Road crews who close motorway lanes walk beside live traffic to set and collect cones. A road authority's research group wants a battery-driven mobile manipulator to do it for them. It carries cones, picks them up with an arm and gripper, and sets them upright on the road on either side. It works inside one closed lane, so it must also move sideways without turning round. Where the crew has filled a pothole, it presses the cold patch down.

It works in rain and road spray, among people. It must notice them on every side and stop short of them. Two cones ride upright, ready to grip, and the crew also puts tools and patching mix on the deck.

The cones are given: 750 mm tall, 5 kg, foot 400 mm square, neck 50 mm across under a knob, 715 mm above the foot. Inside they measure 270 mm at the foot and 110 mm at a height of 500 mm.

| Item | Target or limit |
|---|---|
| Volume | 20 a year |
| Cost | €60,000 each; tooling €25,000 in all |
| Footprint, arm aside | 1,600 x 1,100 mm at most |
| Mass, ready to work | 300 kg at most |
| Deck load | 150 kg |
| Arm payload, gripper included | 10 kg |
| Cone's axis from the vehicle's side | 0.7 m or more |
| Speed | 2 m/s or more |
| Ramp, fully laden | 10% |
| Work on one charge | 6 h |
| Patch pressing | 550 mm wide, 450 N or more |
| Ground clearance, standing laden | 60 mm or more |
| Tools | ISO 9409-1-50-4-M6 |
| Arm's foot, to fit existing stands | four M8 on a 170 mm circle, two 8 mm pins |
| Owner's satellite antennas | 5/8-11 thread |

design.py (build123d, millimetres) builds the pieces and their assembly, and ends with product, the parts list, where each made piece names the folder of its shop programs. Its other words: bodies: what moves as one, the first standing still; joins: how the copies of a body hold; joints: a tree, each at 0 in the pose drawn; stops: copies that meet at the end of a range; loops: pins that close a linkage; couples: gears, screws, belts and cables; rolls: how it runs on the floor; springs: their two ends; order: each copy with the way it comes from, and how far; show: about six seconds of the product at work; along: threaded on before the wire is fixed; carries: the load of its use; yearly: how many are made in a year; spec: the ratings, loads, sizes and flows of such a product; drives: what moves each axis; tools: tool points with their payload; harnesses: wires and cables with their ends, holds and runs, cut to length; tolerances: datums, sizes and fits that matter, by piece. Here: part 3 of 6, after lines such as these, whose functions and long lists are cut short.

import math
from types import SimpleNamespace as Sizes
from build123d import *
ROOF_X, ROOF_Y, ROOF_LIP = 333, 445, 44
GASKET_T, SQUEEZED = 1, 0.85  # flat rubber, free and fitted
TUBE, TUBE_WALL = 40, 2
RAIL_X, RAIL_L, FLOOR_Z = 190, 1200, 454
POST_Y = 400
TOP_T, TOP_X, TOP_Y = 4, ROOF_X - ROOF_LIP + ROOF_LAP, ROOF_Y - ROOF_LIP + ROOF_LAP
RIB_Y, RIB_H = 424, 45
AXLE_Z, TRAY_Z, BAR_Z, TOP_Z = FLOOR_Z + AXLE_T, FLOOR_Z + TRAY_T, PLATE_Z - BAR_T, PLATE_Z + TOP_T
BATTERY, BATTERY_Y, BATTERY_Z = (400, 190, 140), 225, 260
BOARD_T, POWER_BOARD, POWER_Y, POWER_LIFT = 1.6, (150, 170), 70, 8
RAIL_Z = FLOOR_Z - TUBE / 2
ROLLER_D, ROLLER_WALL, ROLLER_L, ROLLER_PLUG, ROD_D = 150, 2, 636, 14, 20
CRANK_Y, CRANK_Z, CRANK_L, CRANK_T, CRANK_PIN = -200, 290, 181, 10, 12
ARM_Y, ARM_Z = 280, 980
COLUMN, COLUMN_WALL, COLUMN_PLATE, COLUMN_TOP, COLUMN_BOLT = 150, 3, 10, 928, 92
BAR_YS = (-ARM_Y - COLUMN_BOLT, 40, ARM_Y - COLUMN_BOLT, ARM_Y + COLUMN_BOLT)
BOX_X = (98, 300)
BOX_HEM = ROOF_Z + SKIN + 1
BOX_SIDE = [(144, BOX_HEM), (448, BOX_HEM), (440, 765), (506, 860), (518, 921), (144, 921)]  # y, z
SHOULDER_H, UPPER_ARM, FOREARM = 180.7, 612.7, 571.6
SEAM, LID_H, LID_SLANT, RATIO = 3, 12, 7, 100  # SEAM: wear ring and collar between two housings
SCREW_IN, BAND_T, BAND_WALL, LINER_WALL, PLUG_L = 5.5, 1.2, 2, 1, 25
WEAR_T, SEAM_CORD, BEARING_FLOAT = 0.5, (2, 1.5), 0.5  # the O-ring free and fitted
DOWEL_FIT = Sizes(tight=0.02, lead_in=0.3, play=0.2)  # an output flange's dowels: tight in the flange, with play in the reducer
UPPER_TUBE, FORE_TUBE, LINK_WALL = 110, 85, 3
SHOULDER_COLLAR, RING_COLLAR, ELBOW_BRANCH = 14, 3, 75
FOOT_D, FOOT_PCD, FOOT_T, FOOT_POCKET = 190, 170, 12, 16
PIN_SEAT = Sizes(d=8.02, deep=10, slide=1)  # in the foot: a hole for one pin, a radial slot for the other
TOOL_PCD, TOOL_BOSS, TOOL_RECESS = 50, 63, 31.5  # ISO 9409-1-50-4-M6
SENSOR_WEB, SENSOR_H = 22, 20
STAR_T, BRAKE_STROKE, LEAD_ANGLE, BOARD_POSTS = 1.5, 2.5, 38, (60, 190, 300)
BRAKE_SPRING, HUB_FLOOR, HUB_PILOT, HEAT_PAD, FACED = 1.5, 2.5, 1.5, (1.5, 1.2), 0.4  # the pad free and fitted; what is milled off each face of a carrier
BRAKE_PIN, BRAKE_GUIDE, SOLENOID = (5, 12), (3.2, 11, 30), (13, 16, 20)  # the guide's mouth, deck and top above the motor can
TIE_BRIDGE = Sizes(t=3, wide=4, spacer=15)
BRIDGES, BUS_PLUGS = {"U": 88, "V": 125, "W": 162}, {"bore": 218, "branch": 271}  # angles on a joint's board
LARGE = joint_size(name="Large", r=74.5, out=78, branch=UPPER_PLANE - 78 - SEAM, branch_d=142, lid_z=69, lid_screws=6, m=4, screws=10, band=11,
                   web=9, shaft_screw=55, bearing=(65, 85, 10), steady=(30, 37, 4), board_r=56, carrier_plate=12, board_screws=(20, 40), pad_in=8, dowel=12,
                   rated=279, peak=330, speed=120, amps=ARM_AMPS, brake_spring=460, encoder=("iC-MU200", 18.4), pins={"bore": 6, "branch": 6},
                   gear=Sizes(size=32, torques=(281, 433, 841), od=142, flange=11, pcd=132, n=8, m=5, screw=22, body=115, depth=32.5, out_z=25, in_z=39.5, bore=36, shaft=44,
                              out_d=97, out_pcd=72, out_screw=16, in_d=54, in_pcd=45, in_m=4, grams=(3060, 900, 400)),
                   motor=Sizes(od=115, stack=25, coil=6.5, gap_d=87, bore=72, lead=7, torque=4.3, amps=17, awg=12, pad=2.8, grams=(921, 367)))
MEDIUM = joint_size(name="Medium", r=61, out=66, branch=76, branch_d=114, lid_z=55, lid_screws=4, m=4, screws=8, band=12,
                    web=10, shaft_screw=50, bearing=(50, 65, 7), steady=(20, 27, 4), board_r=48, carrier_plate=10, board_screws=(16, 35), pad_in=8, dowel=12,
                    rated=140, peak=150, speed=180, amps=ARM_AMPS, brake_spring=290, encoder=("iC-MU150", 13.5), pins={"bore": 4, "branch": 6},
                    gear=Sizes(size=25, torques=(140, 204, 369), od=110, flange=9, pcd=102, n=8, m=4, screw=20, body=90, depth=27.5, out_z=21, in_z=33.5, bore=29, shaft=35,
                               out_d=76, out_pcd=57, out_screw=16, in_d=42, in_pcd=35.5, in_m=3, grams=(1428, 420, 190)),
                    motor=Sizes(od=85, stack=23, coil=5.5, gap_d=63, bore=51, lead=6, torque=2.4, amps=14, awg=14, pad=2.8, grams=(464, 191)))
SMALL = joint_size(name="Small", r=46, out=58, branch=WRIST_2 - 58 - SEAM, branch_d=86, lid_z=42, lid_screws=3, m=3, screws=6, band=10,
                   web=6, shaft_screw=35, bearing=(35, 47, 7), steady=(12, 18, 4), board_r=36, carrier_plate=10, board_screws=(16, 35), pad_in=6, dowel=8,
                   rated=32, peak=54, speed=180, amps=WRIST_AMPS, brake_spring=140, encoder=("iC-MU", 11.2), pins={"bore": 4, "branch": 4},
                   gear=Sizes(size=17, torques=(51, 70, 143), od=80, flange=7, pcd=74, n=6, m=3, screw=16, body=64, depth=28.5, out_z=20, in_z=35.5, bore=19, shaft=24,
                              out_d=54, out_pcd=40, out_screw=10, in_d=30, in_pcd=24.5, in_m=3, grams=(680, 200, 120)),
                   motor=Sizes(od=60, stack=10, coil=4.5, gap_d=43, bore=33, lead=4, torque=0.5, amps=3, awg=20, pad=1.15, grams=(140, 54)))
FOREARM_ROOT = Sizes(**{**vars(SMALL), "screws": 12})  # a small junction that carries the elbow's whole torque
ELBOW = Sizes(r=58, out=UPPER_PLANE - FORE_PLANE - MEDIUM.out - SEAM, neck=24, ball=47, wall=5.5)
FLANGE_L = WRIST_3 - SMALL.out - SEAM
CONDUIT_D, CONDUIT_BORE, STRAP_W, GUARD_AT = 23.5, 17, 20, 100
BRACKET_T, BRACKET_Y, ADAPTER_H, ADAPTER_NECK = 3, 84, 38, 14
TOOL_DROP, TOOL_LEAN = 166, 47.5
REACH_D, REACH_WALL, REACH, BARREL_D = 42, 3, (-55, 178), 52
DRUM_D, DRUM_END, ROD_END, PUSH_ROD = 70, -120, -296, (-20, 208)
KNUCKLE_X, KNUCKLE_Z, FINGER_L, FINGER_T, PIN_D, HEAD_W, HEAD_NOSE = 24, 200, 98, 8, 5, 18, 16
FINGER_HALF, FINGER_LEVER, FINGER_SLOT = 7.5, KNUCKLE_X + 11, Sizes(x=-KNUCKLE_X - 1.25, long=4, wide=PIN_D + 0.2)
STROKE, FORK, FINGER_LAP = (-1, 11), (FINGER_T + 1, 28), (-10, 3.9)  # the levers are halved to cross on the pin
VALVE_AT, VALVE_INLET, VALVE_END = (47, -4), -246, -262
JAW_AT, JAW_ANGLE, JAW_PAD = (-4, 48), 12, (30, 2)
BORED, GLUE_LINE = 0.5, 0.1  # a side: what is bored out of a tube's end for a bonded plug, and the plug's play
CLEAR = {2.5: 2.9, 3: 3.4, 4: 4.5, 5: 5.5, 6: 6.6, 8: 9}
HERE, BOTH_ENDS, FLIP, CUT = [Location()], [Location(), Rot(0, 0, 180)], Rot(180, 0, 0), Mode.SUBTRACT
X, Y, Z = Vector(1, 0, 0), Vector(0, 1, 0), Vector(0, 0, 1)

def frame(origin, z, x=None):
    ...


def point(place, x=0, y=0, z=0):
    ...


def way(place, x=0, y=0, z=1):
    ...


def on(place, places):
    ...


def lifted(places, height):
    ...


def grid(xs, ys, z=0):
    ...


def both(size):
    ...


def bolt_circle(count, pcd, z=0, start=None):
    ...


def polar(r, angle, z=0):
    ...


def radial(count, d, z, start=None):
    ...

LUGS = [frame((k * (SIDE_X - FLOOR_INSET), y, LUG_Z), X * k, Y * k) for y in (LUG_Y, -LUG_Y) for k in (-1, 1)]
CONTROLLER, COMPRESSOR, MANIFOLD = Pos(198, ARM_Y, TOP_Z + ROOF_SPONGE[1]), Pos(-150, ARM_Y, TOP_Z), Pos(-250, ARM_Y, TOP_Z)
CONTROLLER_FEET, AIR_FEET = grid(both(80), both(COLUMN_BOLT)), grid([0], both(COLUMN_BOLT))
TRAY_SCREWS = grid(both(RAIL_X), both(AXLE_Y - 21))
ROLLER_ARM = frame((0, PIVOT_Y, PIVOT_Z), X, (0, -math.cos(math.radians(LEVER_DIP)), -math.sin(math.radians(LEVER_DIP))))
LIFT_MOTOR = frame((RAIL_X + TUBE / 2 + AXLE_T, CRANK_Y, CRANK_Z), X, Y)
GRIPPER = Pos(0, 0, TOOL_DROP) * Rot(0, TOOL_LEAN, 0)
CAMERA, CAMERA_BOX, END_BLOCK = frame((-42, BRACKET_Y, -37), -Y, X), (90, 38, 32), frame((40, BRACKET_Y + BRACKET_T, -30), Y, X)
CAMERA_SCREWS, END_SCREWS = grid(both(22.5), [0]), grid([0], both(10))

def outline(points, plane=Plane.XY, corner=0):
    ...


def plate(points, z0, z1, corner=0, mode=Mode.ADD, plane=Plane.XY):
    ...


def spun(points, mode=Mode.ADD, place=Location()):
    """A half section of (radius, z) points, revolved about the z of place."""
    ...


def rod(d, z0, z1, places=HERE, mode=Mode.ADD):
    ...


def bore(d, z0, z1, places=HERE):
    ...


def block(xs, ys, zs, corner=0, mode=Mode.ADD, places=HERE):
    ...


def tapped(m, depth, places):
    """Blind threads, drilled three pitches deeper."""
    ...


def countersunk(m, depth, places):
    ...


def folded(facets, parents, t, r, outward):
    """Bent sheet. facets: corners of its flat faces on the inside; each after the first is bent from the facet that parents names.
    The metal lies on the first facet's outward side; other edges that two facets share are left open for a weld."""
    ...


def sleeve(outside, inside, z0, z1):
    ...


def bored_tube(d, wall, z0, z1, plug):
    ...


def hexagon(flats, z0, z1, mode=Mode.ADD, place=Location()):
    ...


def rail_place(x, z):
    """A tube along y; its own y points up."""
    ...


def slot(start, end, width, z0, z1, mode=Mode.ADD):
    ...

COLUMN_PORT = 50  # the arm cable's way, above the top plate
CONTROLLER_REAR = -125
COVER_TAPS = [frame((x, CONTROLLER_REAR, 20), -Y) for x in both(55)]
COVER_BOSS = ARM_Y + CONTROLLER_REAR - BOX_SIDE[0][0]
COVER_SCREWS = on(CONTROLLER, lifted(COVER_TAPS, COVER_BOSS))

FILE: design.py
def make_arm_controller():
    with BuildPart() as controller:
        block(both(70), (CONTROLLER_REAR, 120), (0, 150), 4)
        block(both(88), both(COLUMN_BOLT + 10), (0, 3), 4)
        block(both(2.5), (CONTROLLER_REAR, 120), (138, 150), mode=CUT, places=grid(range(-54, 55, 18), [0]))
        bore(CLEAR[6], 0, 3, CONTROLLER_FEET)
        bore(4, -12, 0, COVER_TAPS)
    return controller.part


def make_controller_cover():
    back, top = BOX_SIDE[-1]
    with BuildPart() as raised:  # the rear panel, which runs up into the rounded edge
        plate([(180, back + 10), (180, back), (186, back - 4), (278, back - 4), (284, back), (284, back + 10)], 760, top)
        plate([(back - 5, top - 8), (back + 4, top + 1), (back - 5, top + 1)], *BOX_X, mode=CUT, plane=Plane.YZ)
        plate([(back + 2, 740), (back + 30, 740), (back + 30, top - 2), (back + 2, top - 2)], *BOX_X, 8, CUT, Plane.YZ)
    with BuildPart() as cover:
        plate(BOX_SIDE, *BOX_X, plane=Plane.YZ)
        fillet([e for e in cover.edges() if e.center().Z > TOP_Z + 1 and (e.center().Z > 900 or abs(e.tangent_at().X) < 0.5)], 10)
        offset(amount=-2.5, openings=cover.faces().sort_by(Axis.Z)[0])
        block((0, ROOF_X), (0, TOP_Y + 2), (BOX_HEM, TOP_Z), mode=CUT)  # it stands on the top plate, and its front hangs past that
        add(raised)
        low, high = (Vector(CONTROLLER.position.X, *p) for p in BOX_SIDE[2:4])
        undercut = frame((low + high) / 2, X.cross(high - low), X)
        block(both(75), both(3), both(5), 2, CUT, on(undercut, grid([0], range(-42, 43, 14))))  # air outlet, out of the rain
        block((BOX_X[0], BOX_X[0] + 4), both(75), both(3), mode=CUT, places=[Pos(0, ARM_Y - 30, z) for z in range(805, 890, 14)])  # air inlet
        rod(12, -COVER_BOSS, 0, COVER_SCREWS)
        bore(CLEAR[4], -COVER_BOSS, 0, COVER_SCREWS)
        block((BOX_X[0], BOX_X[0] + 4), (ARM_Y - 20, ARM_Y + 20), (TOP_Z, TOP_Z + COLUMN_PORT + 20), mode=CUT)
    return cover.part


AIR_PORTS = {"out": [COMPRESSOR * Pos(x, -58, 104) for x in (-24, 0, 24)], "in": [*(MANIFOLD * Pos(22, y, 84) for y in (-20, 10, 40)), MANIFOLD * frame((-46, -62, 100), -X)],
             "regulator": MANIFOLD * frame((22, -62, 160), (-1, 0, 0.8)) * Pos(0, 0, 26), "tool": MANIFOLD * Pos(-16, 60, 84)}


def make_compressor():
    along = [frame((0, 0, 50), Y)]
    with BuildPart() as compressor:
        block(both(40), both(COLUMN_BOLT + 10), (0, 3), 4)
        block(both(25), both(60), (3, 20))
        rod(88, -78, 78, along)
        block(both(36), (-70, -46), (50, 96), 3)
        rod(13, -10, 0, on(COMPRESSOR.inverse(), AIR_PORTS["out"]))
        block(both(26), (25, 75), (80, 130), 6)
        bore(CLEAR[6], 0, 3, AIR_FEET)
    return compressor.part


def make_air_manifold():
    with BuildPart() as manifold:
        block(both(36), both(COLUMN_BOLT + 10), (0, 3), 4)
        block((-38, 38), both(78), (3, 72), 4)
        block((-34, -14), (-72, -52), (72, 122), 3)
        rod(14, -14, 0, on(MANIFOLD.inverse(), [*AIR_PORTS["in"], AIR_PORTS["tool"]]))
        spun([(0, 72), (12, 72), (12, 110), (16, 112), (16, 165), (12, 168), (12, 184), (0, 184)], place=Pos(22, -62))
        rod(13, -24, 0, [MANIFOLD.inverse() * AIR_PORTS["regulator"]])
        bore(CLEAR[6], 0, 3, AIR_FEET)
    return manifold.part


# ---------------------------------------------------------------- arm joints, in three sizes
def lid_place(s):
    return Pos(0, 0, s.lid_z) * Rot(0, -LID_SLANT, 0)


def lid_screws(s):
    return bolt_circle(s.lid_screws, 2 * s.r - 9)


def branch_end(length):
    """A junction: z points out of the socket."""
    return frame((length, 0, 0), X, Z)


def output_end(s):
    return Pos(0, 0, -s.out - SEAM)


def junction_screws(s):
    return radial(s.screws, s.branch_d - 2 * BAND_T - 0.5, -SCREW_IN)


def board_posts(s, z):
    return [polar(s.post_r, a, z) for a in BOARD_POSTS]


def phase_pads(s):
    return {phase: polar(s.pad_r, angle + 4) for phase, angle in BRIDGES.items()}


def brake_place(s):
    """On the motor can, under the brake's pin."""
    return Pos(s.pin_r, 0, s.can_top)


GUIDE_OUTLINE = [(-3.5, -4), (1.5, -14), (9.5, -14), (9.5, 14), (1.5, 14), (-3.5, 4)]
GUIDE_SCREWS, SOLENOID_SCREWS = grid([5], both(11)), [frame((SOLENOID[0] / 2, y, 25), X) for y in both(5)]
GUIDE_HEEL, GUIDE_BORE, PLUNGER_Z = 1, BRAKE_PIN[0] + 0.05, BRAKE_GUIDE[0] + BRAKE_PIN[1]


def lead_place(s):
    return Rot(0, 0, LEAD_ANGLE) * Pos(s.lead_r, 0, 0)


def output_dowels(s):
    """Pressed to half their length into the bare flange, which lies on the anvil, so that no press force reaches the reducer's bearing.
    The flange's spigot centres it and its screws carry the torque, so these only clock it, with play in the reducer's holes."""
    return bolt_circle(2, s.gear.out_pcd, s.face, 0)


def junction_socket(s, place, relief=0):
    """Bore with a lead-in, seat of the flat ring, and the countersunk holes that this covers."""
    r, seat = s.socket / 2, s.branch_d / 2 - BAND_T
    spun([(0, 0), (r + 0.4, 0), (r, -0.4), (r, -s.spigot - 0.5), (0, -s.spigot - 0.5)], CUT, place)
    spun([(seat, 0), (seat + 5, 0), (seat + 5, -s.band - relief), (seat, -s.band)], CUT, place)
    countersunk(s.m, 5, on(place, junction_screws(s)))


def spigot_side(s, z):
    """The outside of a spigot whose collar is at z, from its tip; 0.1 of play."""
    r = s.socket / 2 - 0.05
    return [(r - 0.6, z - s.spigot), (r, z - s.spigot + 0.6), (r, z)]

def barrel_and_branch(section, branch_d, length, blend=3):
    """A housing's skin: a revolved barrel, blended into its branch."""
    with BuildPart() as skin:
        revolve(section, Axis.Z)
        add(skin.part.rotate(Axis.Z, 180), mode=Mode.REPLACE)
        rod(branch_d, 0, length, [branch_end(0)])
        fillet([e for e in skin.edges() if e.geom_type not in (GeomType.LINE, GeomType.CIRCLE)], blend)
    return skin.part


def housing_room(s, length, past=30):
    """What the core leaves: the barrel's inside with its rib and lid rim, and the branch's."""
    inner, rib, rim, rim_z = s.mouth / 2 - 1.5, s.can_r - 1.2, s.r - 8.5, s.lid_z - 18
    with BuildSketch(Plane(Rot(0, 0, 180) * Rot(90, 0, 0))) as section:
        Polygon((0, -s.out - past), (inner, -s.out - past), (inner, s.rib - 2.2), (rib, s.rib - 1.5), (rib, s.rib_top), (inner, s.rib_top + 0.7),
                (inner, rim_z - 4), (rim, rim_z), (rim, s.lid_z + past + 10), (0, s.lid_z + past + 10), align=None)
        fillet(section.vertices().group_by(Axis.X)[-1].sort_by(Axis.Y)[1:3], 2)
    with BuildPart() as room:
        rod(s.socket - 3, 0, length + past, [branch_end(0)])
        bore(2 * s.r - 2, -s.out, s.rib_top + 1)
        revolve(section.sketch, Axis.Z)
    return room.part


def housing_skin(s, length, stock=0):
    low, high = -s.out - stock, s.lid_z + 20
    return barrel_and_branch(outline([(0, low), (s.r, low), (s.r, high), (0, high)], Plane.XZ), s.branch_d, length + stock)


def make_housing(s, length=None):
    length, g = length or s.branch, s.gear
    skin, room = housing_skin(s, length), housing_room(s, length)
    with BuildPart() as housing:
        add(skin)
        split(bisect_by=Plane(lid_place(s)), keep=Keep.BOTTOM)
        add(room, mode=CUT)
        spun([(0, -s.out), (s.mouth / 2 + 0.4, -s.out), (s.mouth / 2, 0.4 - s.out), (s.mouth / 2, s.rib), (0, s.rib)], CUT)
        bore(2 * s.can_r + 0.05, s.rib, s.rib_top + 2)
        junction_socket(s, branch_end(length))
        bore(g.m, s.rib, s.rib_top + 2, bolt_circle(g.n, g.pcd))
        tapped(3, 7, on(lid_place(s), lid_screws(s)))
    return housing.part


def make_lid(s):
    r, wall = s.r, 2
    with BuildPart() as lid:
        spun([(0, 0), (r, 0), (r - 0.5, 4), (r - 8, LID_H), (0, LID_H)])
        fillet([e for e in lid.edges().filter_by(GeomType.CIRCLE) if e.center().Z > 1], 6)
        spun([(0, 0), (r - 3, 0), (r - 3, 3.5), (r - 9.5, LID_H - wall), (0, LID_H - wall)], CUT)
        rod(7.6, 0, 4, lid_screws(s))
        for screw in lid_screws(s):
            plate([(-5, 1), (0, 1), (0, 7.6), (-3, LID_H - 1.7), (-5, LID_H - 1.7)], *both(4.4), plane=Plane(screw * Rot(90, 0, 0)))
        bore(CLEAR[3], 0, LID_H, lid_screws(s))
        bore(6.2, 4, LID_H, lid_screws(s))
    return lid.part


def make_lid_gasket(s):
    with BuildPart() as gasket:
        rod(2 * s.r - 0.4, 0, GASKET_T)
        bore(2 * s.r - 17, 0, GASKET_T)
        bore(CLEAR[3], 0, GASKET_T, lid_screws(s))
    return gasket.part


def make_flat_ring(s):
    """Smaller than its seat, onto which it is stretched."""
    return sleeve(s.band_d, s.band_d - 2 * BAND_WALL, -s.band + 0.2, -0.2)


def make_wear_ring(s):
    """The seam's face seal: the O-ring under it presses it on the housing's milled end."""
    return sleeve(2 * s.r - 2, s.mouth - 0.2, 0, WEAR_T)


def make_seam_ring(s):
    with BuildPart() as ring:
        Torus((s.gear.od + SEAM_CORD[0]) / 2, SEAM_CORD[0] / 2)
    return ring.part


def make_output_flange(s):
    g, z, tip, ledge = s.gear, -s.out - SEAM, s.face - s.web, -s.out - WEAR_T - SEAM_CORD[1]
    with BuildPart() as flange:
        spun([*spigot_side(s, z), (s.r - 1.3, z), (s.r - 1, z + 0.3), (s.r - 1, ledge), (s.mouth / 2 - 0.3, ledge), (s.mouth / 2 - 0.3, z + 4), (g.body / 2 + 1, z + 4),
              (g.body / 2 + 1, s.face + 2), (g.out_d / 2 + 0.42, s.face + 2), (g.out_d / 2 + 0.02, s.face + 1.6), (g.out_d / 2 + 0.02, s.face),
              (s.tube_d / 2, s.face), (s.tube_d / 2, tip + 2), (s.tube_d / 2 - 1, tip + 2), (s.tube_d / 2 - 1, tip + 1.2), (s.tube_d / 2 + 0.2, tip)])
        bore(CLEAR[g.m], tip, s.face, bolt_circle(g.n, g.out_pcd))
        r, lead_in = s.dowel_seat / 2, DOWEL_FIT.lead_in
        for dowel in output_dowels(s):
            spun([(0, 0), (r + lead_in, 0), (r, -lead_in), (r, -s.web), (0, -s.web)], CUT, dowel)
        tapped(s.m, 2 * s.m + 1.6, radial(s.screws, s.socket, z - SCREW_IN))
    return flange.part


def make_cable_tube(s):
    """Lines the spinning bore, and brings the output's angle back to the board."""
    return sleeve(s.liner_d, s.tube_d - 2 * LINER_WALL, s.face - s.web + 2, s.ring_top)


def make_cable_liner(s):
    """Keeps the wires off the tube, its mouths and the board's edge."""
    r, low, high = s.tube_d / 2 - LINER_WALL - 0.15, s.face - s.web - 1, s.board_z + BOARD_T + 1
    with BuildPart() as liner:
        spun([(r - 1, low + 1.5), (r - 0.4, low), (r, low), (r, s.ring_top), (s.tube_d / 2, s.ring_top), (s.tube_d / 2, high), (r + 0.3, high), (r - 0.6, high - 1), (r - 1, high - 3)])
    return liner.part


def make_motor_can(s):
    """The reducer's input locates the rotor shaft. The bearing's outer ring slides in an H7 seat, clear of the lip, and finds its own place as the joint is screwed together;
    only then does a slow retaining compound set, which keeps the steel ring from creeping in the aluminium."""
    g, m, seat = s.gear, s.motor, s.bearing[1] / 2 + 0.015
    step, top = s.seat + g.depth + 0.5, s.bearing_z + s.bearing[2] + BEARING_FLOAT
    mouth = [(m.od / 2 + 0.03, step + 0.5), (m.od / 2 + 0.53, step), (g.body / 2 + 0.03, step)] if m.od < g.body else []
    with BuildPart() as can:
        spun([(g.body / 2 + 0.4, s.seat), (g.od / 2, s.seat), (g.od / 2, s.rib), (s.can_r, s.rib), (s.can_r, s.can_top - 0.6), (s.can_r - 0.6, s.can_top),
              (seat - 1.5, s.can_top), (seat - 1.5, top), (seat, top), (seat, s.bearing_z + 0.4), (seat + 0.4, s.bearing_z),
              (m.od / 2 - 1, s.bearing_z), (m.od / 2 - 1, s.stack + m.stack), (m.od / 2 + 0.03, s.stack + m.stack), *mouth, (g.body / 2 + 0.03, s.seat + 0.4)])
        bore(CLEAR[g.m], s.seat, s.rib, bolt_circle(g.n, g.pcd))
        bore(m.lead + 0.2, s.bearing_z, s.can_top, [lead_place(s)])
        tapped(3, s.board_screws[1] + s.can_top - s.tie_z + 0.8, board_posts(s, s.can_top))
        tapped(2.5, 5.8, on(brake_place(s), GUIDE_SCREWS))
    return can.part


def steady_place(s):
    """The bearing in the rotor shaft that centres the cable tube's free end."""
    return Pos(0, 0, s.star - HUB_PILOT - s.steady[2])


def make_rotor_shaft(s):
    g, r, journal, shoulder = s.gear, s.motor.bore / 2 - 0.02, s.bearing[0] / 2 + 0.005, s.stack + s.motor.stack + 2
    collar, seat, floor = max(r, journal) + 1.5, s.steady[1] / 2 - 0.005, steady_place(s).position.Z
    with BuildPart() as shaft:
        spun([(g.in_d / 2 + 0.02, s.inlet - 2), (r - 0.4, s.inlet - 2), (r, s.inlet - 1.6), (r, shoulder), (collar, shoulder), (collar, shoulder + 2.5), (journal + 1.5, s.bearing_z),
              (journal, s.bearing_z), (journal, s.star - 0.4), (journal - 0.4, s.star), (seat + 0.3, s.star), (seat, s.star - 0.3), (seat, floor), (seat - 0.8, floor),
              (seat - 0.8, floor - 2), (g.bore / 2, floor - 4), (g.bore / 2, s.inlet), (g.in_d / 2 + 0.02, s.inlet)])
        bore(CLEAR[g.in_m], s.inlet, s.star, bolt_circle(3, g.in_pcd))
    return shaft.part


def make_brake_star(s):
    """Loose on the brake hub; the wave spring presses it on the shaft's end, where it slips when the pin stops it."""
    with BuildPart() as star:
        rod(2 * s.ring_r, s.star, s.star + STAR_T)
        block((-2, 3.8), both(3.5), (s.star, s.star + STAR_T), 1, places=bolt_circle(6, 2 * s.ring_r))
        bore(2 * s.hub_r + 0.2, s.star, s.star + STAR_T)
    return star.part


def make_brake_spring(s):
    return sleeve(2 * s.hub_r + 8, 2 * s.hub_r + 3, s.star + STAR_T, s.star + STAR_T + BRAKE_SPRING)


def make_brake_hub(s):
    """Screwed on the shaft's end: it backs the wave spring and carries the motor's encoder ring."""
    pilot, r, z = s.steady[1] / 2 - 0.03, s.hub_r, s.star
    step, back = z + STAR_T + 0.1, z + STAR_T + BRAKE_SPRING
    with BuildPart() as hub:
        spun([(pilot - 1, z - HUB_PILOT + 0.1), (pilot, z - HUB_PILOT + 0.1), (pilot, z), (r, z), (r, step), (r + 1.4, step), (r + 1.4, back), (s.ring_r, back), (s.ring_r, s.hub_top),
              (r + 0.3, s.hub_top), (r + 0.3, z + HUB_FLOOR), (pilot - 1, z + HUB_FLOOR)])
        bore(CLEAR[s.gear.in_m], z, z + HUB_FLOOR, bolt_circle(3, s.gear.in_pcd))
    return hub.part


def carrier_ring(s, z0, z1):
    rod(2 * s.post_r + 8, z0, z1)
    bore(2 * s.post_r - 7, z0, z1)
    plate([(0, 0), *(tuple(polar(2 * s.r, a).position)[:2] for a in both(BOARD_POSTS[0] - 8))], z0, z1, mode=CUT)


def make_board_carrier(s, stock=0):
    """Milled on both faces. The board is screwed hard onto three shim packs on it, which are chosen to the rings' measured height and set the encoders' air gaps."""
    with BuildPart() as carrier:
        carrier_ring(s, -stock, s.carrier + stock)
        bore(CLEAR[3], -stock, s.carrier + stock, board_posts(s, 0))
    return carrier.part


def make_heat_pad(s):
    """Soft gap filler round the shims: it leads the bridges' heat from the board into the carrier, the motor can and the housing."""
    with BuildPart() as pad:
        carrier_ring(s, 0, HEAT_PAD[0])
        rod(10, 0, HEAT_PAD[0], board_posts(s, 0))
        bore(6.2, 0, HEAT_PAD[0], board_posts(s, 0))
    return pad.part


def beside_plug(s, plug, r):
    """At a distance from the axis toward one of the bus sockets, and to its side as far as the nearest post."""
    post = BOARD_POSTS[1 if plug == "bore" else 2]
    return polar(r, BUS_PLUGS[plug]) * Pos(0, s.post_r * math.sin(math.radians(post - BUS_PLUGS[plug])))


def make_tie_bridge(s):
    """Stands over the board on two of its screws. Both bus leads are tied to it, so that neither their weight nor the joint's twist reaches a crimp."""
    posts, (first, second) = board_posts(s, 0)[1:], BUS_PLUGS.values()
    knee = polar(s.tie_r / math.cos(math.radians(second - first) / 2), (first + second) / 2)
    path = [posts[0], beside_plug(s, "bore", s.tie_r), knee, beside_plug(s, "branch", s.tie_r), posts[1]]
    with BuildPart() as bridge:
        with BuildSketch():
            with BuildLine():
                FilletPolyline(*(p.position for p in path), radius=TIE_BRIDGE.wide)
                offset(amount=TIE_BRIDGE.wide / 2)
            make_face()
        extrude(amount=TIE_BRIDGE.t, dir=-Z)
        rod(8, -TIE_BRIDGE.t, 0, posts)
        bore(CLEAR[3], -TIE_BRIDGE.t, 0, posts)
    return bridge.part


def make_joint_board(s, drilled=True):
    with BuildPart() as board:
        rod(2 * s.board_r, 0, BOARD_T)
        near, half = s.lead_r * math.cos(math.radians(LEAD_ANGLE)) - 4, s.lead_r * math.sin(math.radians(LEAD_ANGLE)) + 4
        block((round(near), 2 * s.board_r), both(round(half)), (0, BOARD_T), 3, CUT)  # way for the leads, the brake and the outgoing bus
        bore(s.tube_d + 1, 0, BOARD_T)
        bore(3.2, 0, BOARD_T, board_posts(s, 0))
        if drilled:
            bore(s.motor.pad, 0, BOARD_T, phase_pads(s).values())
    return board.part


def make_reducer(s):
    g = s.gear
    with BuildPart() as case:
        spun([(g.out_d / 2 + 0.1, s.face + 3), (g.body / 2, s.face + 3), (g.body / 2, s.seat - g.flange), (g.od / 2, s.seat - g.flange), (g.od / 2, s.seat), (g.body / 2, s.seat),
              (g.body / 2, s.seat + g.depth - 0.8), (g.body / 2 - 0.8, s.seat + g.depth), (g.shaft / 2 + 0.1, s.seat + g.depth), (g.shaft / 2 + 0.1, s.seat - 2),
              (g.out_d / 2 + 2.1, s.seat - 2), (g.out_d / 2 + 2.1, s.seat - 8), (g.out_d / 2 + 0.1, s.seat - 8)])
        bore(CLEAR[g.m], s.seat - g.flange, s.seat, bolt_circle(g.n, g.pcd))
    return case.part


def make_reducer_output(s):
    g = s.gear
    with BuildPart() as output:
        spun([(g.shaft / 2 + 0.1, s.face), (g.out_d / 2 - 0.5, s.face), (g.out_d / 2, s.face + 0.5), (g.out_d / 2, s.seat - 7.9), (g.out_d / 2 + 2, s.seat - 7.9),
              (g.out_d / 2 + 2, s.seat - 2.1), (g.shaft / 2 + 0.1, s.seat - 2.1)])
        bore(g.m, s.face, s.face + 2 * g.m, bolt_circle(g.n, g.out_pcd))
        bore(g.m + DOWEL_FIT.play, 0, s.dowel / 2 + 1, output_dowels(s))
    return output.part


def make_wave_generator(s):
    g, neck = s.gear, s.seat + s.gear.depth + 0.2
    with BuildPart() as shaft:
        spun([(g.bore / 2, s.face + 1), (g.shaft / 2, s.face + 1), (g.shaft / 2, neck), (g.in_d / 2, neck), (g.in_d / 2, s.inlet), (g.bore / 2, s.inlet)])
        bore(g.in_m, s.inlet - 6.6, s.inlet, bolt_circle(3, g.in_pcd))
    return shaft.part


def make_stator(s):
    m, low, high = s.motor, s.stack, s.stack + s.motor.stack
    inner, outer = m.gap_d / 2, m.od / 2
    with BuildPart() as stator:
        spun([(inner, low), (inner + 1.3, low), (inner + 2, low - m.coil), (outer - 2.7, low - m.coil), (outer - 2, low), (outer, low),
              (outer, high), (outer - 2, high), (outer - 2.7, high + m.coil), (inner + 2, high + m.coil), (inner + 1.3, high), (inner, high)])
        rod(m.lead, high + 2.5, s.can_top + 1, [lead_place(s)])  # the three leads in their sleeve
    return stator.part


def make_rotor(s):
    return sleeve(s.motor.gap_d - 1.2, s.motor.bore, s.stack - 2, s.stack + s.motor.stack + 2)


def make_motor_ring(s):
    return sleeve(2 * s.ring_r, 2 * s.ring_r - 8, s.hub_top, s.ring_top)


def make_output_ring(s):
    return sleeve(2 * math.ceil(s.encoder[1] + 3.7), s.tube_d, s.ring_top - 1.8, s.ring_top)


def make_brake_guide():
    """Overhangs the star and takes its blow from the pin into the motor can; the solenoid hangs on its back."""
    (mouth, deck, top), back, side = BRAKE_GUIDE, SOLENOID[0] / 2, SOLENOID[1] / 2
    with BuildPart() as guide:
        plate(GUIDE_OUTLINE, 0, deck, 1.5)
        block((back, GUIDE_OUTLINE[2][0]), both(side), (deck, top))
        block((-5, GUIDE_HEEL), both(15), (0, mouth), mode=CUT)
        bore(GUIDE_BORE, 0, deck)
        bore(CLEAR[2.5], 0, deck, GUIDE_SCREWS)
        bore(CLEAR[2.5], 0, 3, SOLENOID_SCREWS)
    return guide.part


def make_solenoid():
    with BuildPart() as solenoid:
        block(both(SOLENOID[0] / 2), both(SOLENOID[1] / 2), (PLUNGER_Z, PLUNGER_Z + SOLENOID[2]), 1)
        bore(6.1, PLUNGER_Z, PLUNGER_Z + 13)
        bore(7.1, PLUNGER_Z + 11 - BRAKE_STROKE, PLUNGER_Z + 13)
        bore(2.5, -2.8, 0, SOLENOID_SCREWS)
    return solenoid.part


def make_brake_plunger():
    """Drawn pulled in; its spring throws the pin down between the star's teeth."""
    with BuildPart() as plunger:
        spun([(0, -4), (1.5, -4), (1.5, 0), (3, 0), (3, 11), (3.5, 11), (3.5, 13), (0, 13)], place=Pos(0, 0, PLUNGER_Z))
    return plunger.part


def make_brake_pin():
    with BuildPart() as pin:
        rod(BRAKE_PIN[0], BRAKE_GUIDE[0], PLUNGER_Z)
        chamfer(pin.edges().filter_by(GeomType.CIRCLE), 0.3)
        bore(3, PLUNGER_Z - 6, PLUNGER_Z)
    return pin.part


# ---------------------------------------------------------------- arm links
FOOT_H = SHOULDER_H - LARGE.out - SEAM
FOOT_PINS, FOOT_POCKETS = bolt_circle(2, FOOT_PCD, start=90), bolt_circle(4, FOOT_PCD)
FOOT_SLOT = [point(FOOT_PINS[1], x) for x in both(PIN_SEAT.slide)]


def make_foot():
    s = LARGE
    with BuildPart() as foot:
        spun([(74, 0), (FOOT_D / 2 - 0.5, 0), (FOOT_D / 2, 0.5), (FOOT_D / 2, FOOT_T + 1), (FOOT_D / 2 - 2, FOOT_T + 3), (87, FOOT_T + 5), (84, 40), (76, 68),
              (s.branch_d / 2 + 1, 82), (s.branch_d / 2 + 1, FOOT_H), (s.socket / 2, FOOT_H), (s.socket / 2, 72), (74, 36)])
        junction_socket(s, Pos(0, 0, FOOT_H), 0.6)
        bore(CLEAR[8], 0, FOOT_T, FOOT_POCKETS)
        bore(FOOT_POCKET, FOOT_T, FOOT_H, FOOT_POCKETS)
        bore(PIN_SEAT.d, 0, PIN_SEAT.deep, FOOT_PINS[:1])
        slot(*FOOT_SLOT, PIN_SEAT.d, 0, PIN_SEAT.deep, CUT)
    return foot.part


def link_pin(tube, z):
    """The dowel that clocks a ring in its tube"""
    return radial(1, tube, z, 180 if tube == UPPER_TUBE else 0)[0]


def make_tube_ring(s):
    """Bonded into a link tube; its spigot goes into a housing's branch."""
    tube, collar, collar_d = FORE_TUBE if s.name == "Small" else UPPER_TUBE, SHOULDER_COLLAR if s is LARGE else RING_COLLAR, s.branch_d
    plug = tube / 2 - LINK_WALL + BORED - GLUE_LINE
    inner = min(plug - 4, s.socket / 2 - 2 * s.m - 1)
    cup = [(inner, 4), (s.socket / 2 - 2 * s.m - 1, -1)] if s is LARGE else []
    shoulder = [(collar_d / 2, 4), (collar_d / 2 - 2, 6), (tube / 2 + 3, 10)] if s is LARGE else []
    with BuildPart() as ring:
        spun([*spigot_side(s, 0), (collar_d / 2, 0), *shoulder, (tube / 2, collar), (plug, collar), (plug, collar + PLUG_L - 1), (plug - 1, collar + PLUG_L),
              (inner, collar + PLUG_L), *cup, (cup[-1][0] if cup else inner, -s.spigot)])
        bore(s.m, -2 * s.m - 2, 0, radial(s.screws, s.socket, -SCREW_IN))
        bore(2.98, -14, 0, [link_pin(tube, collar + PLUG_L / 2)])
    return ring.part


def make_link_tube(d, length):
    with BuildPart() as tube:
        bored_tube(d, LINK_WALL, 0, length, PLUG_L)
        bore(3.02, -5, 1, [link_pin(d, z) for z in (PLUG_L / 2, length - PLUG_L / 2)])
    return tube.part


def elbow_section(r, low, ball):
    """A neck that tapers into a ball about the forearm's axis."""
    neck = ELBOW.neck - ELBOW.out
    touch = math.atan2(neck, r) + math.acos(ball / math.hypot(r, neck))
    with BuildSketch(Plane.XZ, mode=Mode.PRIVATE) as section:
        with BuildLine():
            flank = Polyline((0, ball), (0, low), (r, low), (r, neck), (ball * math.cos(touch), ball * math.sin(touch)))
            RadiusArc(flank @ 0, flank @ 1, ball)
        make_face()
        fillet(section.vertices().group_by(Axis.X)[-1].sort_by(Axis.Y)[-1], 60)
    return section.sketch


def elbow_room(past=30):
    with BuildPart() as room:
        revolve(elbow_section(MEDIUM.socket / 2 - 1.5, -ELBOW.out - past, ELBOW.ball - ELBOW.wall), Axis.Z)
        rod(SMALL.socket - 3, 0, ELBOW_BRANCH + past, [branch_end(0)])
    return room.part


def elbow_skin(stock=0):
    return barrel_and_branch(elbow_section(ELBOW.r, -ELBOW.out - stock, ELBOW.ball), SMALL.branch_d, ELBOW_BRANCH + stock, 8)


def make_elbow():
    skin, room = elbow_skin(), elbow_room()
    with BuildPart() as elbow:
        add(skin)
        add(room, mode=CUT)
        junction_socket(MEDIUM, Pos(0, 0, -ELBOW.out) * FLIP)
        junction_socket(FOREARM_ROOT, branch_end(ELBOW_BRANCH))
    return elbow.part


SENSOR_BACK, SENSOR_FRONT = bolt_circle(4, 60, -SENSOR_WEB, 0), bolt_circle(6, 71, -SENSOR_WEB - SENSOR_H)
TOOL_SOCKET = radial(1, 78, -SENSOR_WEB - SENSOR_H / 2, -90)


def make_sensor_housing():
    s = SMALL
    with BuildPart() as housing:
        spun([(s.socket / 2, 0), (42.5, 0), (42.5, -s.band), (45, -s.band - 2.5), (45, -46), (44, -47), (41, -47), (41, -SENSOR_WEB), (12, -SENSOR_WEB), (12, 4 - SENSOR_WEB), (s.socket / 2, 4 - SENSOR_WEB)])
        junction_socket(s, Location())
        bore(CLEAR[4], 0, 4, SENSOR_BACK)
        bore(11, 0, 7, TOOL_SOCKET)
    return housing.part


def make_force_sensor():
    with BuildPart() as sensor:
        rod(78, -SENSOR_WEB - SENSOR_H, -SENSOR_WEB)
        bore(4, -8, 0, SENSOR_BACK)
        bore(3, 0, 7, SENSOR_FRONT)
        bore(8, -7, 1, TOOL_SOCKET)
    return sensor.part


def make_tool_socket():
    with BuildPart() as socket:
        spun([(0, -6), (4, -6), (4, 0), (5, 0), (5, 9), (3.5, 9), (3.5, 3), (0, 3)])
    return socket.part


def make_tool_flange():
    """Its face, at z = 0, is ISO 9409-1-50-4-M6."""
    back = SENSOR_WEB + SENSOR_H - FLANGE_L
    with BuildPart() as flange:
        spun([(0, back), (40.5, back), (40.5, -6.5), (TOOL_BOSS / 2, -6.5), (TOOL_BOSS / 2, -0.5), (TOOL_BOSS / 2 - 0.5, 0), (TOOL_RECESS / 2 + 0.4, 0),
              (TOOL_RECESS / 2, -0.4), (TOOL_RECESS / 2, -6.2), (0, -6.2)])
        bore(18, back, 0)
        bore(6, back, 0, bolt_circle(4, TOOL_PCD))
        bore(6.01, -6, 0, [Pos(0, TOOL_PCD / 2)])
        countersunk(3, 8, bolt_circle(6, 71, -6.5))
    return flange.part


def strap_size(tube, start, link, along, turn, eye, lug=0, guard=False, slides=False):
    """A strap's z runs along its link; the eye's z along the conduit."""
    return Sizes(tube=tube, place=frame(start + link * along, link, ACROSS.cross(link)) * Rot(0, 0, turn), eye=eye, guard=guard, slides=slides,
                 lug=Rot(0, 0, lug), screw=Rot(0, 0, lug) * frame((-tube / 2 - 9, 7, 0), Y))


def make_conduit_strap(s):
    """A slit band round a link tube, with an eye that grips the conduit, or a bell-mouthed one through which it slides."""
    r, half, (reach, _, ahead) = s.tube / 2, STRAP_W / 2, s.eye.position
    with BuildPart() as strap:
        rod(s.tube + 8.5, -half, half)
        block((-r - 15, -r), both(7), both(half), 2, places=[s.lug])
        plate([(r, -7), (reach, ahead - 7), (reach - 5, ahead + 7), (r, 7)], -7, 7, plane=Plane.XZ)
        rod(CONDUIT_D + (24.5 if s.slides else 16.5), -half, half, [s.eye])
        if s.slides:
            bell = [(CONDUIT_D / 2 + flare, z) for flare, z in ((5, 2), (6, 6), (8, half), (11, 3 * half))]
            spun([(0, -3 * half), *((x, -z) for x, z in bell[::-1]), *bell, (0, 3 * half)], CUT, s.eye)
        if s.guard:
            middle = s.eye * Pos(0, 0, GUARD_AT)
            block((reach - 26, reach - 18), both(6), (0, GUARD_AT - 30))
            spun([(10, -60), (19, -60), (24, -48), *((24 - k % 2, 8 * k) for k in range(-5, 6)), (24, 48), (19, 60), (10, 60)], place=middle)
            spun([(0, -GUARD_AT - half), (16.5, -GUARD_AT - half), (15.5, half - GUARD_AT), (16.5, -60), (CONDUIT_D / 2, -15), (CONDUIT_D / 2, 15), (16.5, 60), (0, 60)], CUT, middle)
        bore(CONDUIT_D, -3 * half, 3 * half, [s.eye])
        bore(s.tube + 0.1, -half, half)
        block((-r - 16, -r + 1), both(1), both(half), mode=CUT, places=[s.lug])
        bore(CLEAR[4], -14, 0, [s.screw])
    return strap.part


# ---------------------------------------------------------------- tool
ADAPTER_SCREWS = radial(4, TOOL_BOSS + 1, ADAPTER_H - ADAPTER_NECK / 2, 0)
BARREL_SCREWS = radial(2, BARREL_D, REACH[0] + 11, 90)
KNUCKLES = [frame((x, 0, KNUCKLE_Z), Y) for x in both(KNUCKLE_X)]
CROSS_PIN = frame((0, 0, KNUCKLE_Z), Y)
CONDUIT_END = END_BLOCK * frame((0, 0, 25), (0.5, -1, 0.15))
JAW_FACE = Pos(*JAW_AT) * Rot(0, 0, JAW_ANGLE)


def make_camera_bracket():
    """A tongue from under the adapter, folded up to a slim bar behind the camera."""
    x, z, far = END_BLOCK.position.X, CAMERA.position.Z, CAMERA.position.X - 31
    root = [(x - 15, BRACKET_Y, 0), (x + 15, BRACKET_Y, 0)]
    tongue = [(x + 15, 52), (34, 6), (34, -14), (14, -34), (-14, -34), (-34, -14), (-34, 14), (-14, 34), (8, 36), (x - 15, 64)]
    bar = [(x + 15, z - 11), (far, z - 11), (far, z + 11), (x - 23, z + 11), (x - 15, z + 19)]
    with BuildPart() as bracket:
        folded([[*root, *((*p, 0) for p in tongue)], [*root, *((u, BRACKET_Y, w) for u, w in bar)]], [0], BRACKET_T, 4, Z)
        bore(TOOL_RECESS + 0.3, 0, BRACKET_T)
        bore(CLEAR[6], 0, BRACKET_T, [*bolt_circle(4, TOOL_PCD), Pos(0, TOOL_PCD / 2)])
        bore(CLEAR[3], -BRACKET_T, 0, on(CAMERA, CAMERA_SCREWS) + on(END_BLOCK, END_SCREWS))
    return bracket.part


def make_camera():
    long, high, deep = CAMERA_BOX
    with BuildPart() as camera:
        block(both(long / 2), both(high / 2), (0, deep), 7)
        fillet(camera.edges().group_by(Axis.Z)[-1], 4)
        bore(11, -1, 0, [frame((x, high / 2, 15), Y) for x in (-28, 0, 28)])
        bore(3, 0, 6, CAMERA_SCREWS)
    return camera.part


def make_conduit_end():
    """A ring that holds the conduit's end; the hose and the cables pass on through it."""
    along = [END_BLOCK.inverse() * CONDUIT_END]
    with BuildPart() as holder:
        block(both(7), both(16), (0, 12), 4)
        rod(CONDUIT_D + 8, *both(STRAP_W / 2), along)
        bore(CONDUIT_D, *both(CONDUIT_D), along)
        bore(4, 0, 7, END_SCREWS)
    return holder.part


def make_tool_adapter():
    pilot, neck = TOOL_RECESS / 2 - 0.02, TOOL_BOSS / 2 + 0.5
    with BuildPart() as adapter:
        spun([(10, -4), (pilot - 0.5, -4), (pilot, -3.5), (pilot, BRACKET_T), (35, BRACKET_T), (36, BRACKET_T + 1), (36, ADAPTER_H - ADAPTER_NECK),
              (neck, ADAPTER_H - ADAPTER_NECK), (neck, ADAPTER_H - 0.6), (neck - 0.6, ADAPTER_H), (10, ADAPTER_H)])
        bore(CLEAR[6], 0, ADAPTER_H, bolt_circle(4, TOOL_PCD))
        bore(11, 15, ADAPTER_H, bolt_circle(4, TOOL_PCD))
        bore(5.98, BRACKET_T, 10, [Pos(0, TOOL_PCD / 2)])
        tapped(4, 9, ADAPTER_SCREWS)
    return adapter.part


def make_gripper_body():
    """A waisted neck from the adapter down to a sleeve that runs out into the tube."""
    low, r = ADAPTER_H - ADAPTER_NECK, BARREL_D / 2
    with BuildPart() as body:
        with BuildSketch(Plane.XZ):
            with BuildLine():
                Polyline((19, TOOL_DROP - 8), (0, TOOL_DROP - 8), (0, low), (36, low), (36, ADAPTER_H + 4))
                ThreePointArc((36, ADAPTER_H + 4), (27, 66), (24, 92))
                Line((24, 92), (19, TOOL_DROP - 8))
            make_face()
        revolve(axis=Axis.Z)
        spun([(0, REACH[0]), (r, REACH[0]), (r, -20), (REACH_D / 2 + 1.8, 20), (0, 20)], place=GRIPPER * Rot(0, 0, 180))
        spun([(0, low), (TOOL_BOSS / 2 + 0.6, low), (TOOL_BOSS / 2 + 0.6, ADAPTER_H + 0.5), (24, ADAPTER_H + 8), (12, 66), (0, 66)], CUT)
        bore(DRUM_D + 2, DRUM_END - 20, REACH[0], [GRIPPER])
        bore(REACH_D + 0.2, REACH[0], 60, [GRIPPER])
        bore(CLEAR[4], -1, 6, ADAPTER_SCREWS)
        bore(CLEAR[5], -8, 1, on(GRIPPER, BARREL_SCREWS))
        bore(10, -1, 8, on(GRIPPER, BARREL_SCREWS))
    return body.part


def make_reach_tube():
    with BuildPart() as tube:
        rod(REACH_D, *REACH)
        bore(REACH_D - 2 * REACH_WALL, *REACH)
        bore(CLEAR[5], -12, 0, BARREL_SCREWS)
    return tube.part


def make_air_cylinder():
    nose = REACH_D / 2 - REACH_WALL - 0.1
    with BuildPart() as cylinder:
        spun([(0, DRUM_END - 6), (11, DRUM_END - 6), (11, DRUM_END), (DRUM_D / 2 - 3, DRUM_END), (DRUM_D / 2, DRUM_END + 3), (DRUM_D / 2, REACH[0] - 3),
              (DRUM_D / 2 - 3, REACH[0]), (nose, REACH[0]), (nose, REACH[0] + 21), (nose - 1, REACH[0] + 22), (0, REACH[0] + 22)])
        block((20, 56), both(8), (DRUM_END, DRUM_END + 10), 7, places=[Rot(0, 0, math.degrees(math.atan2(VALVE_AT[1], VALVE_AT[0])))])
        bore(10.1, DRUM_END - 6, REACH[0] + 22)
        bore(40, -92 + STROKE[0], -80 + STROKE[1])
        bore(5, -19, -7, BARREL_SCREWS)
        bore(8, DRUM_END, DRUM_END + 8, [Pos(*VALVE_AT)])
    return cylinder.part


def make_piston_rod():
    with BuildPart() as piston:
        spun([(0, ROD_END), (5, ROD_END), (5, -92), (19.95, -92), (19.95, -80), (5, -80), (5, PUSH_ROD[0]), (4, PUSH_ROD[0]), (4, PUSH_ROD[0] + 14), (0, PUSH_ROD[0] + 14)])
    return piston.part


def make_valve_nipple():
    with BuildPart() as nipple:
        hexagon(17, DRUM_END - 18, DRUM_END)
        rod(8, DRUM_END - 25, DRUM_END + 7)
        bore(3.5, DRUM_END - 25, DRUM_END + 7)
    return nipple.part


def make_tool_valve():
    with BuildPart() as valve:
        spun([(0, DRUM_END - 18), (8, DRUM_END - 18), (8, -148), (12, -150), (12, -178), (10, -178), (10, -184), (12, -184), (12, -242), (6, VALVE_INLET), (0, VALVE_INLET)])
        bore(8, DRUM_END - 26, DRUM_END - 18)
        bore(5, VALVE_INLET, VALVE_INLET + 6)
    return valve.part


def make_non_return_valve():
    """Between the hose and the tool valve: it keeps the cylinder's air in if the hose bursts."""
    with BuildPart() as check:
        rod(5, VALVE_INLET, VALVE_INLET + 5)
        hexagon(10, VALVE_INLET - 5, VALVE_INLET)
        rod(12, VALVE_END, VALVE_INLET - 5)
    return check.part


def make_push_rod():
    with BuildPart() as push:
        rod(ROD_D, *PUSH_ROD)
        with BuildSketch(Plane.YZ):
            with Locations((0, PUSH_ROD[1])):
                SlotOverall(2 * FORK[1], FORK[0], rotation=90)
        extrude(amount=ROD_D, both=True, mode=CUT)
        bore(PIN_D - 0.02, *both(ROD_D), [CROSS_PIN])
        tapped(8, 16, [Pos(0, 0, PUSH_ROD[0]) * FLIP])
    return push.part


def make_finger_head():
    """A rounded nose with two swept ears for the fingers' pivots. The cone's neck is drawn against its tip."""
    r, tip = REACH_D / 2, KNUCKLE_Z + HEAD_NOSE
    with BuildPart() as head:
        with BuildSketch(Plane.XZ):
            with BuildLine():
                Polyline((0, REACH[1] + 2), (r - 5, REACH[1] + 2), (KNUCKLE_X + 6, KNUCKLE_Z - 6))
                ThreePointArc((KNUCKLE_X + 6, KNUCKLE_Z - 6), (KNUCKLE_X + 8.5, KNUCKLE_Z), (KNUCKLE_X, KNUCKLE_Z + 8.5))
                Line((KNUCKLE_X, KNUCKLE_Z + 8.5), (0, KNUCKLE_Z + 8.5))
                mirror(about=Plane.YZ)
            make_face()
        extrude(amount=HEAD_W / 2, both=True)
        with BuildSketch(Plane.YZ):
            with BuildLine():
                Polyline((14, tip), (0, tip), (0, REACH[1]), (r, REACH[1]))
                ThreePointArc((r, REACH[1]), (r - 2, KNUCKLE_Z - 2), (14, tip))
            make_face()
        revolve(axis=Axis.Z)
        rod(REACH_D - 2 * REACH_WALL - 0.2, REACH[1] - PLUG_L, REACH[1])
        block(both(40), both(FINGER_T / 2 + 0.3), (REACH[1] + 8, tip), mode=CUT)
        bore(ROD_D + 0.5, REACH[1] - PLUG_L, tip)
        bore(PIN_D + 0.2, *both(REACH_D), KNUCKLES)
        bore(PIN_D + 1.5, *both(REACH_D), [CROSS_PIN])
    return head.part

def make_finger(milled=True):
    """A slim claw that curves in to its tip. About its pivot: the slotted lever points to -x, the claw to +y. It takes a cone's neck, 50 across, under the knob."""
    heel, toe = (tuple(point(JAW_FACE, y=y))[:2] for y in both(JAW_PAD[0] / 2 + 1))
    half, lever = FINGER_HALF, -FINGER_LEVER
    with BuildPart() as finger:
        with BuildSketch() as blank:
            with BuildLine():
                Polyline((-8, half), (lever, half), (lever, -half), (0, -half))
                RadiusArc((0, -half), (half, -1), -half)
                ThreePointArc((half, -1), (6, 48), (-14, FINGER_L))
                Line((-14, FINGER_L), (-18, FINGER_L - 2))
                RadiusArc((-18, FINGER_L - 2), toe, 140)
                Line(toe, heel)
                RadiusArc(heel, (-8, half), 28)
            make_face()
            fillet([v for v in blank.vertices() if v.X < -12], 1.5)
        extrude(amount=FINGER_T)
        if milled:
            with BuildSketch(), Locations((FINGER_SLOT.x, 0)):
                SlotCenterToCenter(FINGER_SLOT.long, FINGER_SLOT.wide)
            extrude(amount=FINGER_T, mode=CUT)
            block((lever, FINGER_LAP[0]), both(half + 1), (FINGER_LAP[1], FINGER_T), mode=CUT)
        bore(PIN_D + 0.1, 0, FINGER_T)
    return finger.part


def make_jaw_pad():
    with BuildPart() as pad:
        block(both(FINGER_T / 2), both(JAW_PAD[0] / 2), (0, JAW_PAD[1]), 2)
    return pad.part


# ---------------------------------------------------------------- assembly: where each copy goes, and in what order
PLACES, BODIES, JOINS, ORDER = {}, {"chassis": []}, [], []
JOINTS, DRIVES, COUPLES, LOOPS, END_STOPS, SPRINGS, WHEELS = [], [], [], [], [], [], []


def xyz(v, digits=3):
    return [round(c, digits) + 0.0 for c in Vector(v)]


def copy(piece, place, body="chassis"):
    PLACES.setdefault(piece, []).append(place)
    name = f"{piece}-{len(PLACES[piece])}"
    BODIES.setdefault(body, []).append(name)
    return name


def step(steps, names, direction, travel):
    steps.append({"put": names, "from": xyz(direction, 6), "travel": travel} if steps else {"put": names})
    return names


def put(steps, piece, place, body="chassis", come=None, travel=80, to=None):
    """One copy in one step. It comes from along its own z unless come says otherwise; to: (copy, join)."""
    name, = step(steps, [copy(piece, place, body)], come or way(place), travel)
    if to:
        JOINS.append([name, *to])
    return name


def put_all(steps, piece, places, body="chassis", come=None, travel=80, to=None):
    if not come and any((way(p) - way(places[0])).length > 1e-6 for p in places):
        return [put(steps, piece, p, body, None, travel, to) for p in places]
    names = step(steps, [copy(piece, p, body) for p in places], come or way(places[0]), travel)
    JOINS.extend([name, *to] for name in names if to)
    return names


def screws(steps, kind, m, length, places, body="chassis"):
    return put_all(steps, f"{kind} screw M{m}x{length}", places, body, travel=length + 8)


def group(steps, name, inner, direction, travel):
    ORDER.append({"group": name, "steps": inner})
    step(steps, ["@" + name], direction, travel)


def joint(name, kind, fixed, moving, at, axis, limits=None, **more):
    JOINTS.append({"name": name, "type": kind, "on": fixed, "moves": moving, "at": xyz(at, 4), "axis": xyz(axis, 7), **({"range": list(limits)} if limits else {}), **more})


def drive(name, by, rated, peak, speed, brake=True):
    DRIVES.append({"joint": name, "by": by, "rated": rated, "peak": peak, "speed": speed, "brake": brake})


def weld(name, *others):
    JOINS.extend([name, other, "weld"] for other in others)


def fit_chassis():
    """MIG welded in a jig."""
    steps = ORDER
    axles = [put(steps, "Axle plate", Pos(0, 0, FLOOR_Z))]
    rails = put_all(steps, "Lower rail", [rail_place(x, RAIL_Z) for x in both(RAIL_X)], come=-Z, to=(axles[0], "weld"))
    axles.append(put(steps, "Axle plate", Pos(0, 0, FLOOR_Z) * Rot(0, 0, 180)))
    weld(axles[1], *rails)
    for axle, place in zip(axles, BOTH_ENDS):
        put(steps, "Axle rim", place * Pos(0, 0, FLOOR_Z), to=(axle, "weld"))
    for axle, k in zip(axles, (1, -1)):
        put(steps, "Axle rib", frame((0, k * RIB_Y, AXLE_Z), Y * k, X * -k), come=Z, to=(axle, "weld"))
    posts = [put_all(steps, "Frame post", grid(both(RAIL_X), [y], AXLE_Z), to=(axle, "weld")) for axle, y in zip(axles, (POST_Y, -POST_Y))]
    uppers = put_all(steps, "Upper rail", [rail_place(x, BAR_Z - TUBE / 2) for x in both(RAIL_X)], come=Z)
    for upper, pair in zip(uppers, zip(*posts)):
        weld(upper, *pair)
    for bar in put_all(steps, "Deck bar", grid([0], BAR_YS[:2], BAR_Z)):
        weld(bar, *uppers)
    for y in BAR_YS[2:]:
        member = put(steps, "Cross member", frame((0, y, BAR_Z - TUBE / 2), X, Y), come=Z)
        weld(member, *uppers)
        weld(put(steps, "Column bar", Pos(0, y, BAR_Z)), member, *uppers)
    for axle, places in zip(axles, (LUGS[:2], LUGS[2:])):
        put_all(steps, "Hull lug", places, come=Z, to=(axle, "weld"))
    weld(put(steps, "Battery tray", Pos(0, BATTERY_Y, BATTERY_Z), come=-Z), *rails)
    hanger = put(steps, "Hanger post", Pos(RAIL_X, CRANK_Y), come=-Z, to=(rails[1], "weld"))
    weld(put(steps, "Motor hanger", LIFT_MOTOR), hanger, rails[1])
    for rail, x in zip(rails, both(RAIL_X)):
        put(steps, "Pivot sleeve", ROLLER_ARM * Pos(0, 0, x), to=(rail, "weld"))
    for rail, places in zip(rails, (TRAY_SCREWS[:2], TRAY_SCREWS[2:])):
        put_all(steps, "Rivet nut", lifted(places, FLOOR_Z), travel=20, to=(rail, "crimp"))


CORNERS = {"front right": (1, 1), "front left": (-1, 1), "rear right": (1, -1), "rear left": (-1, -1)}
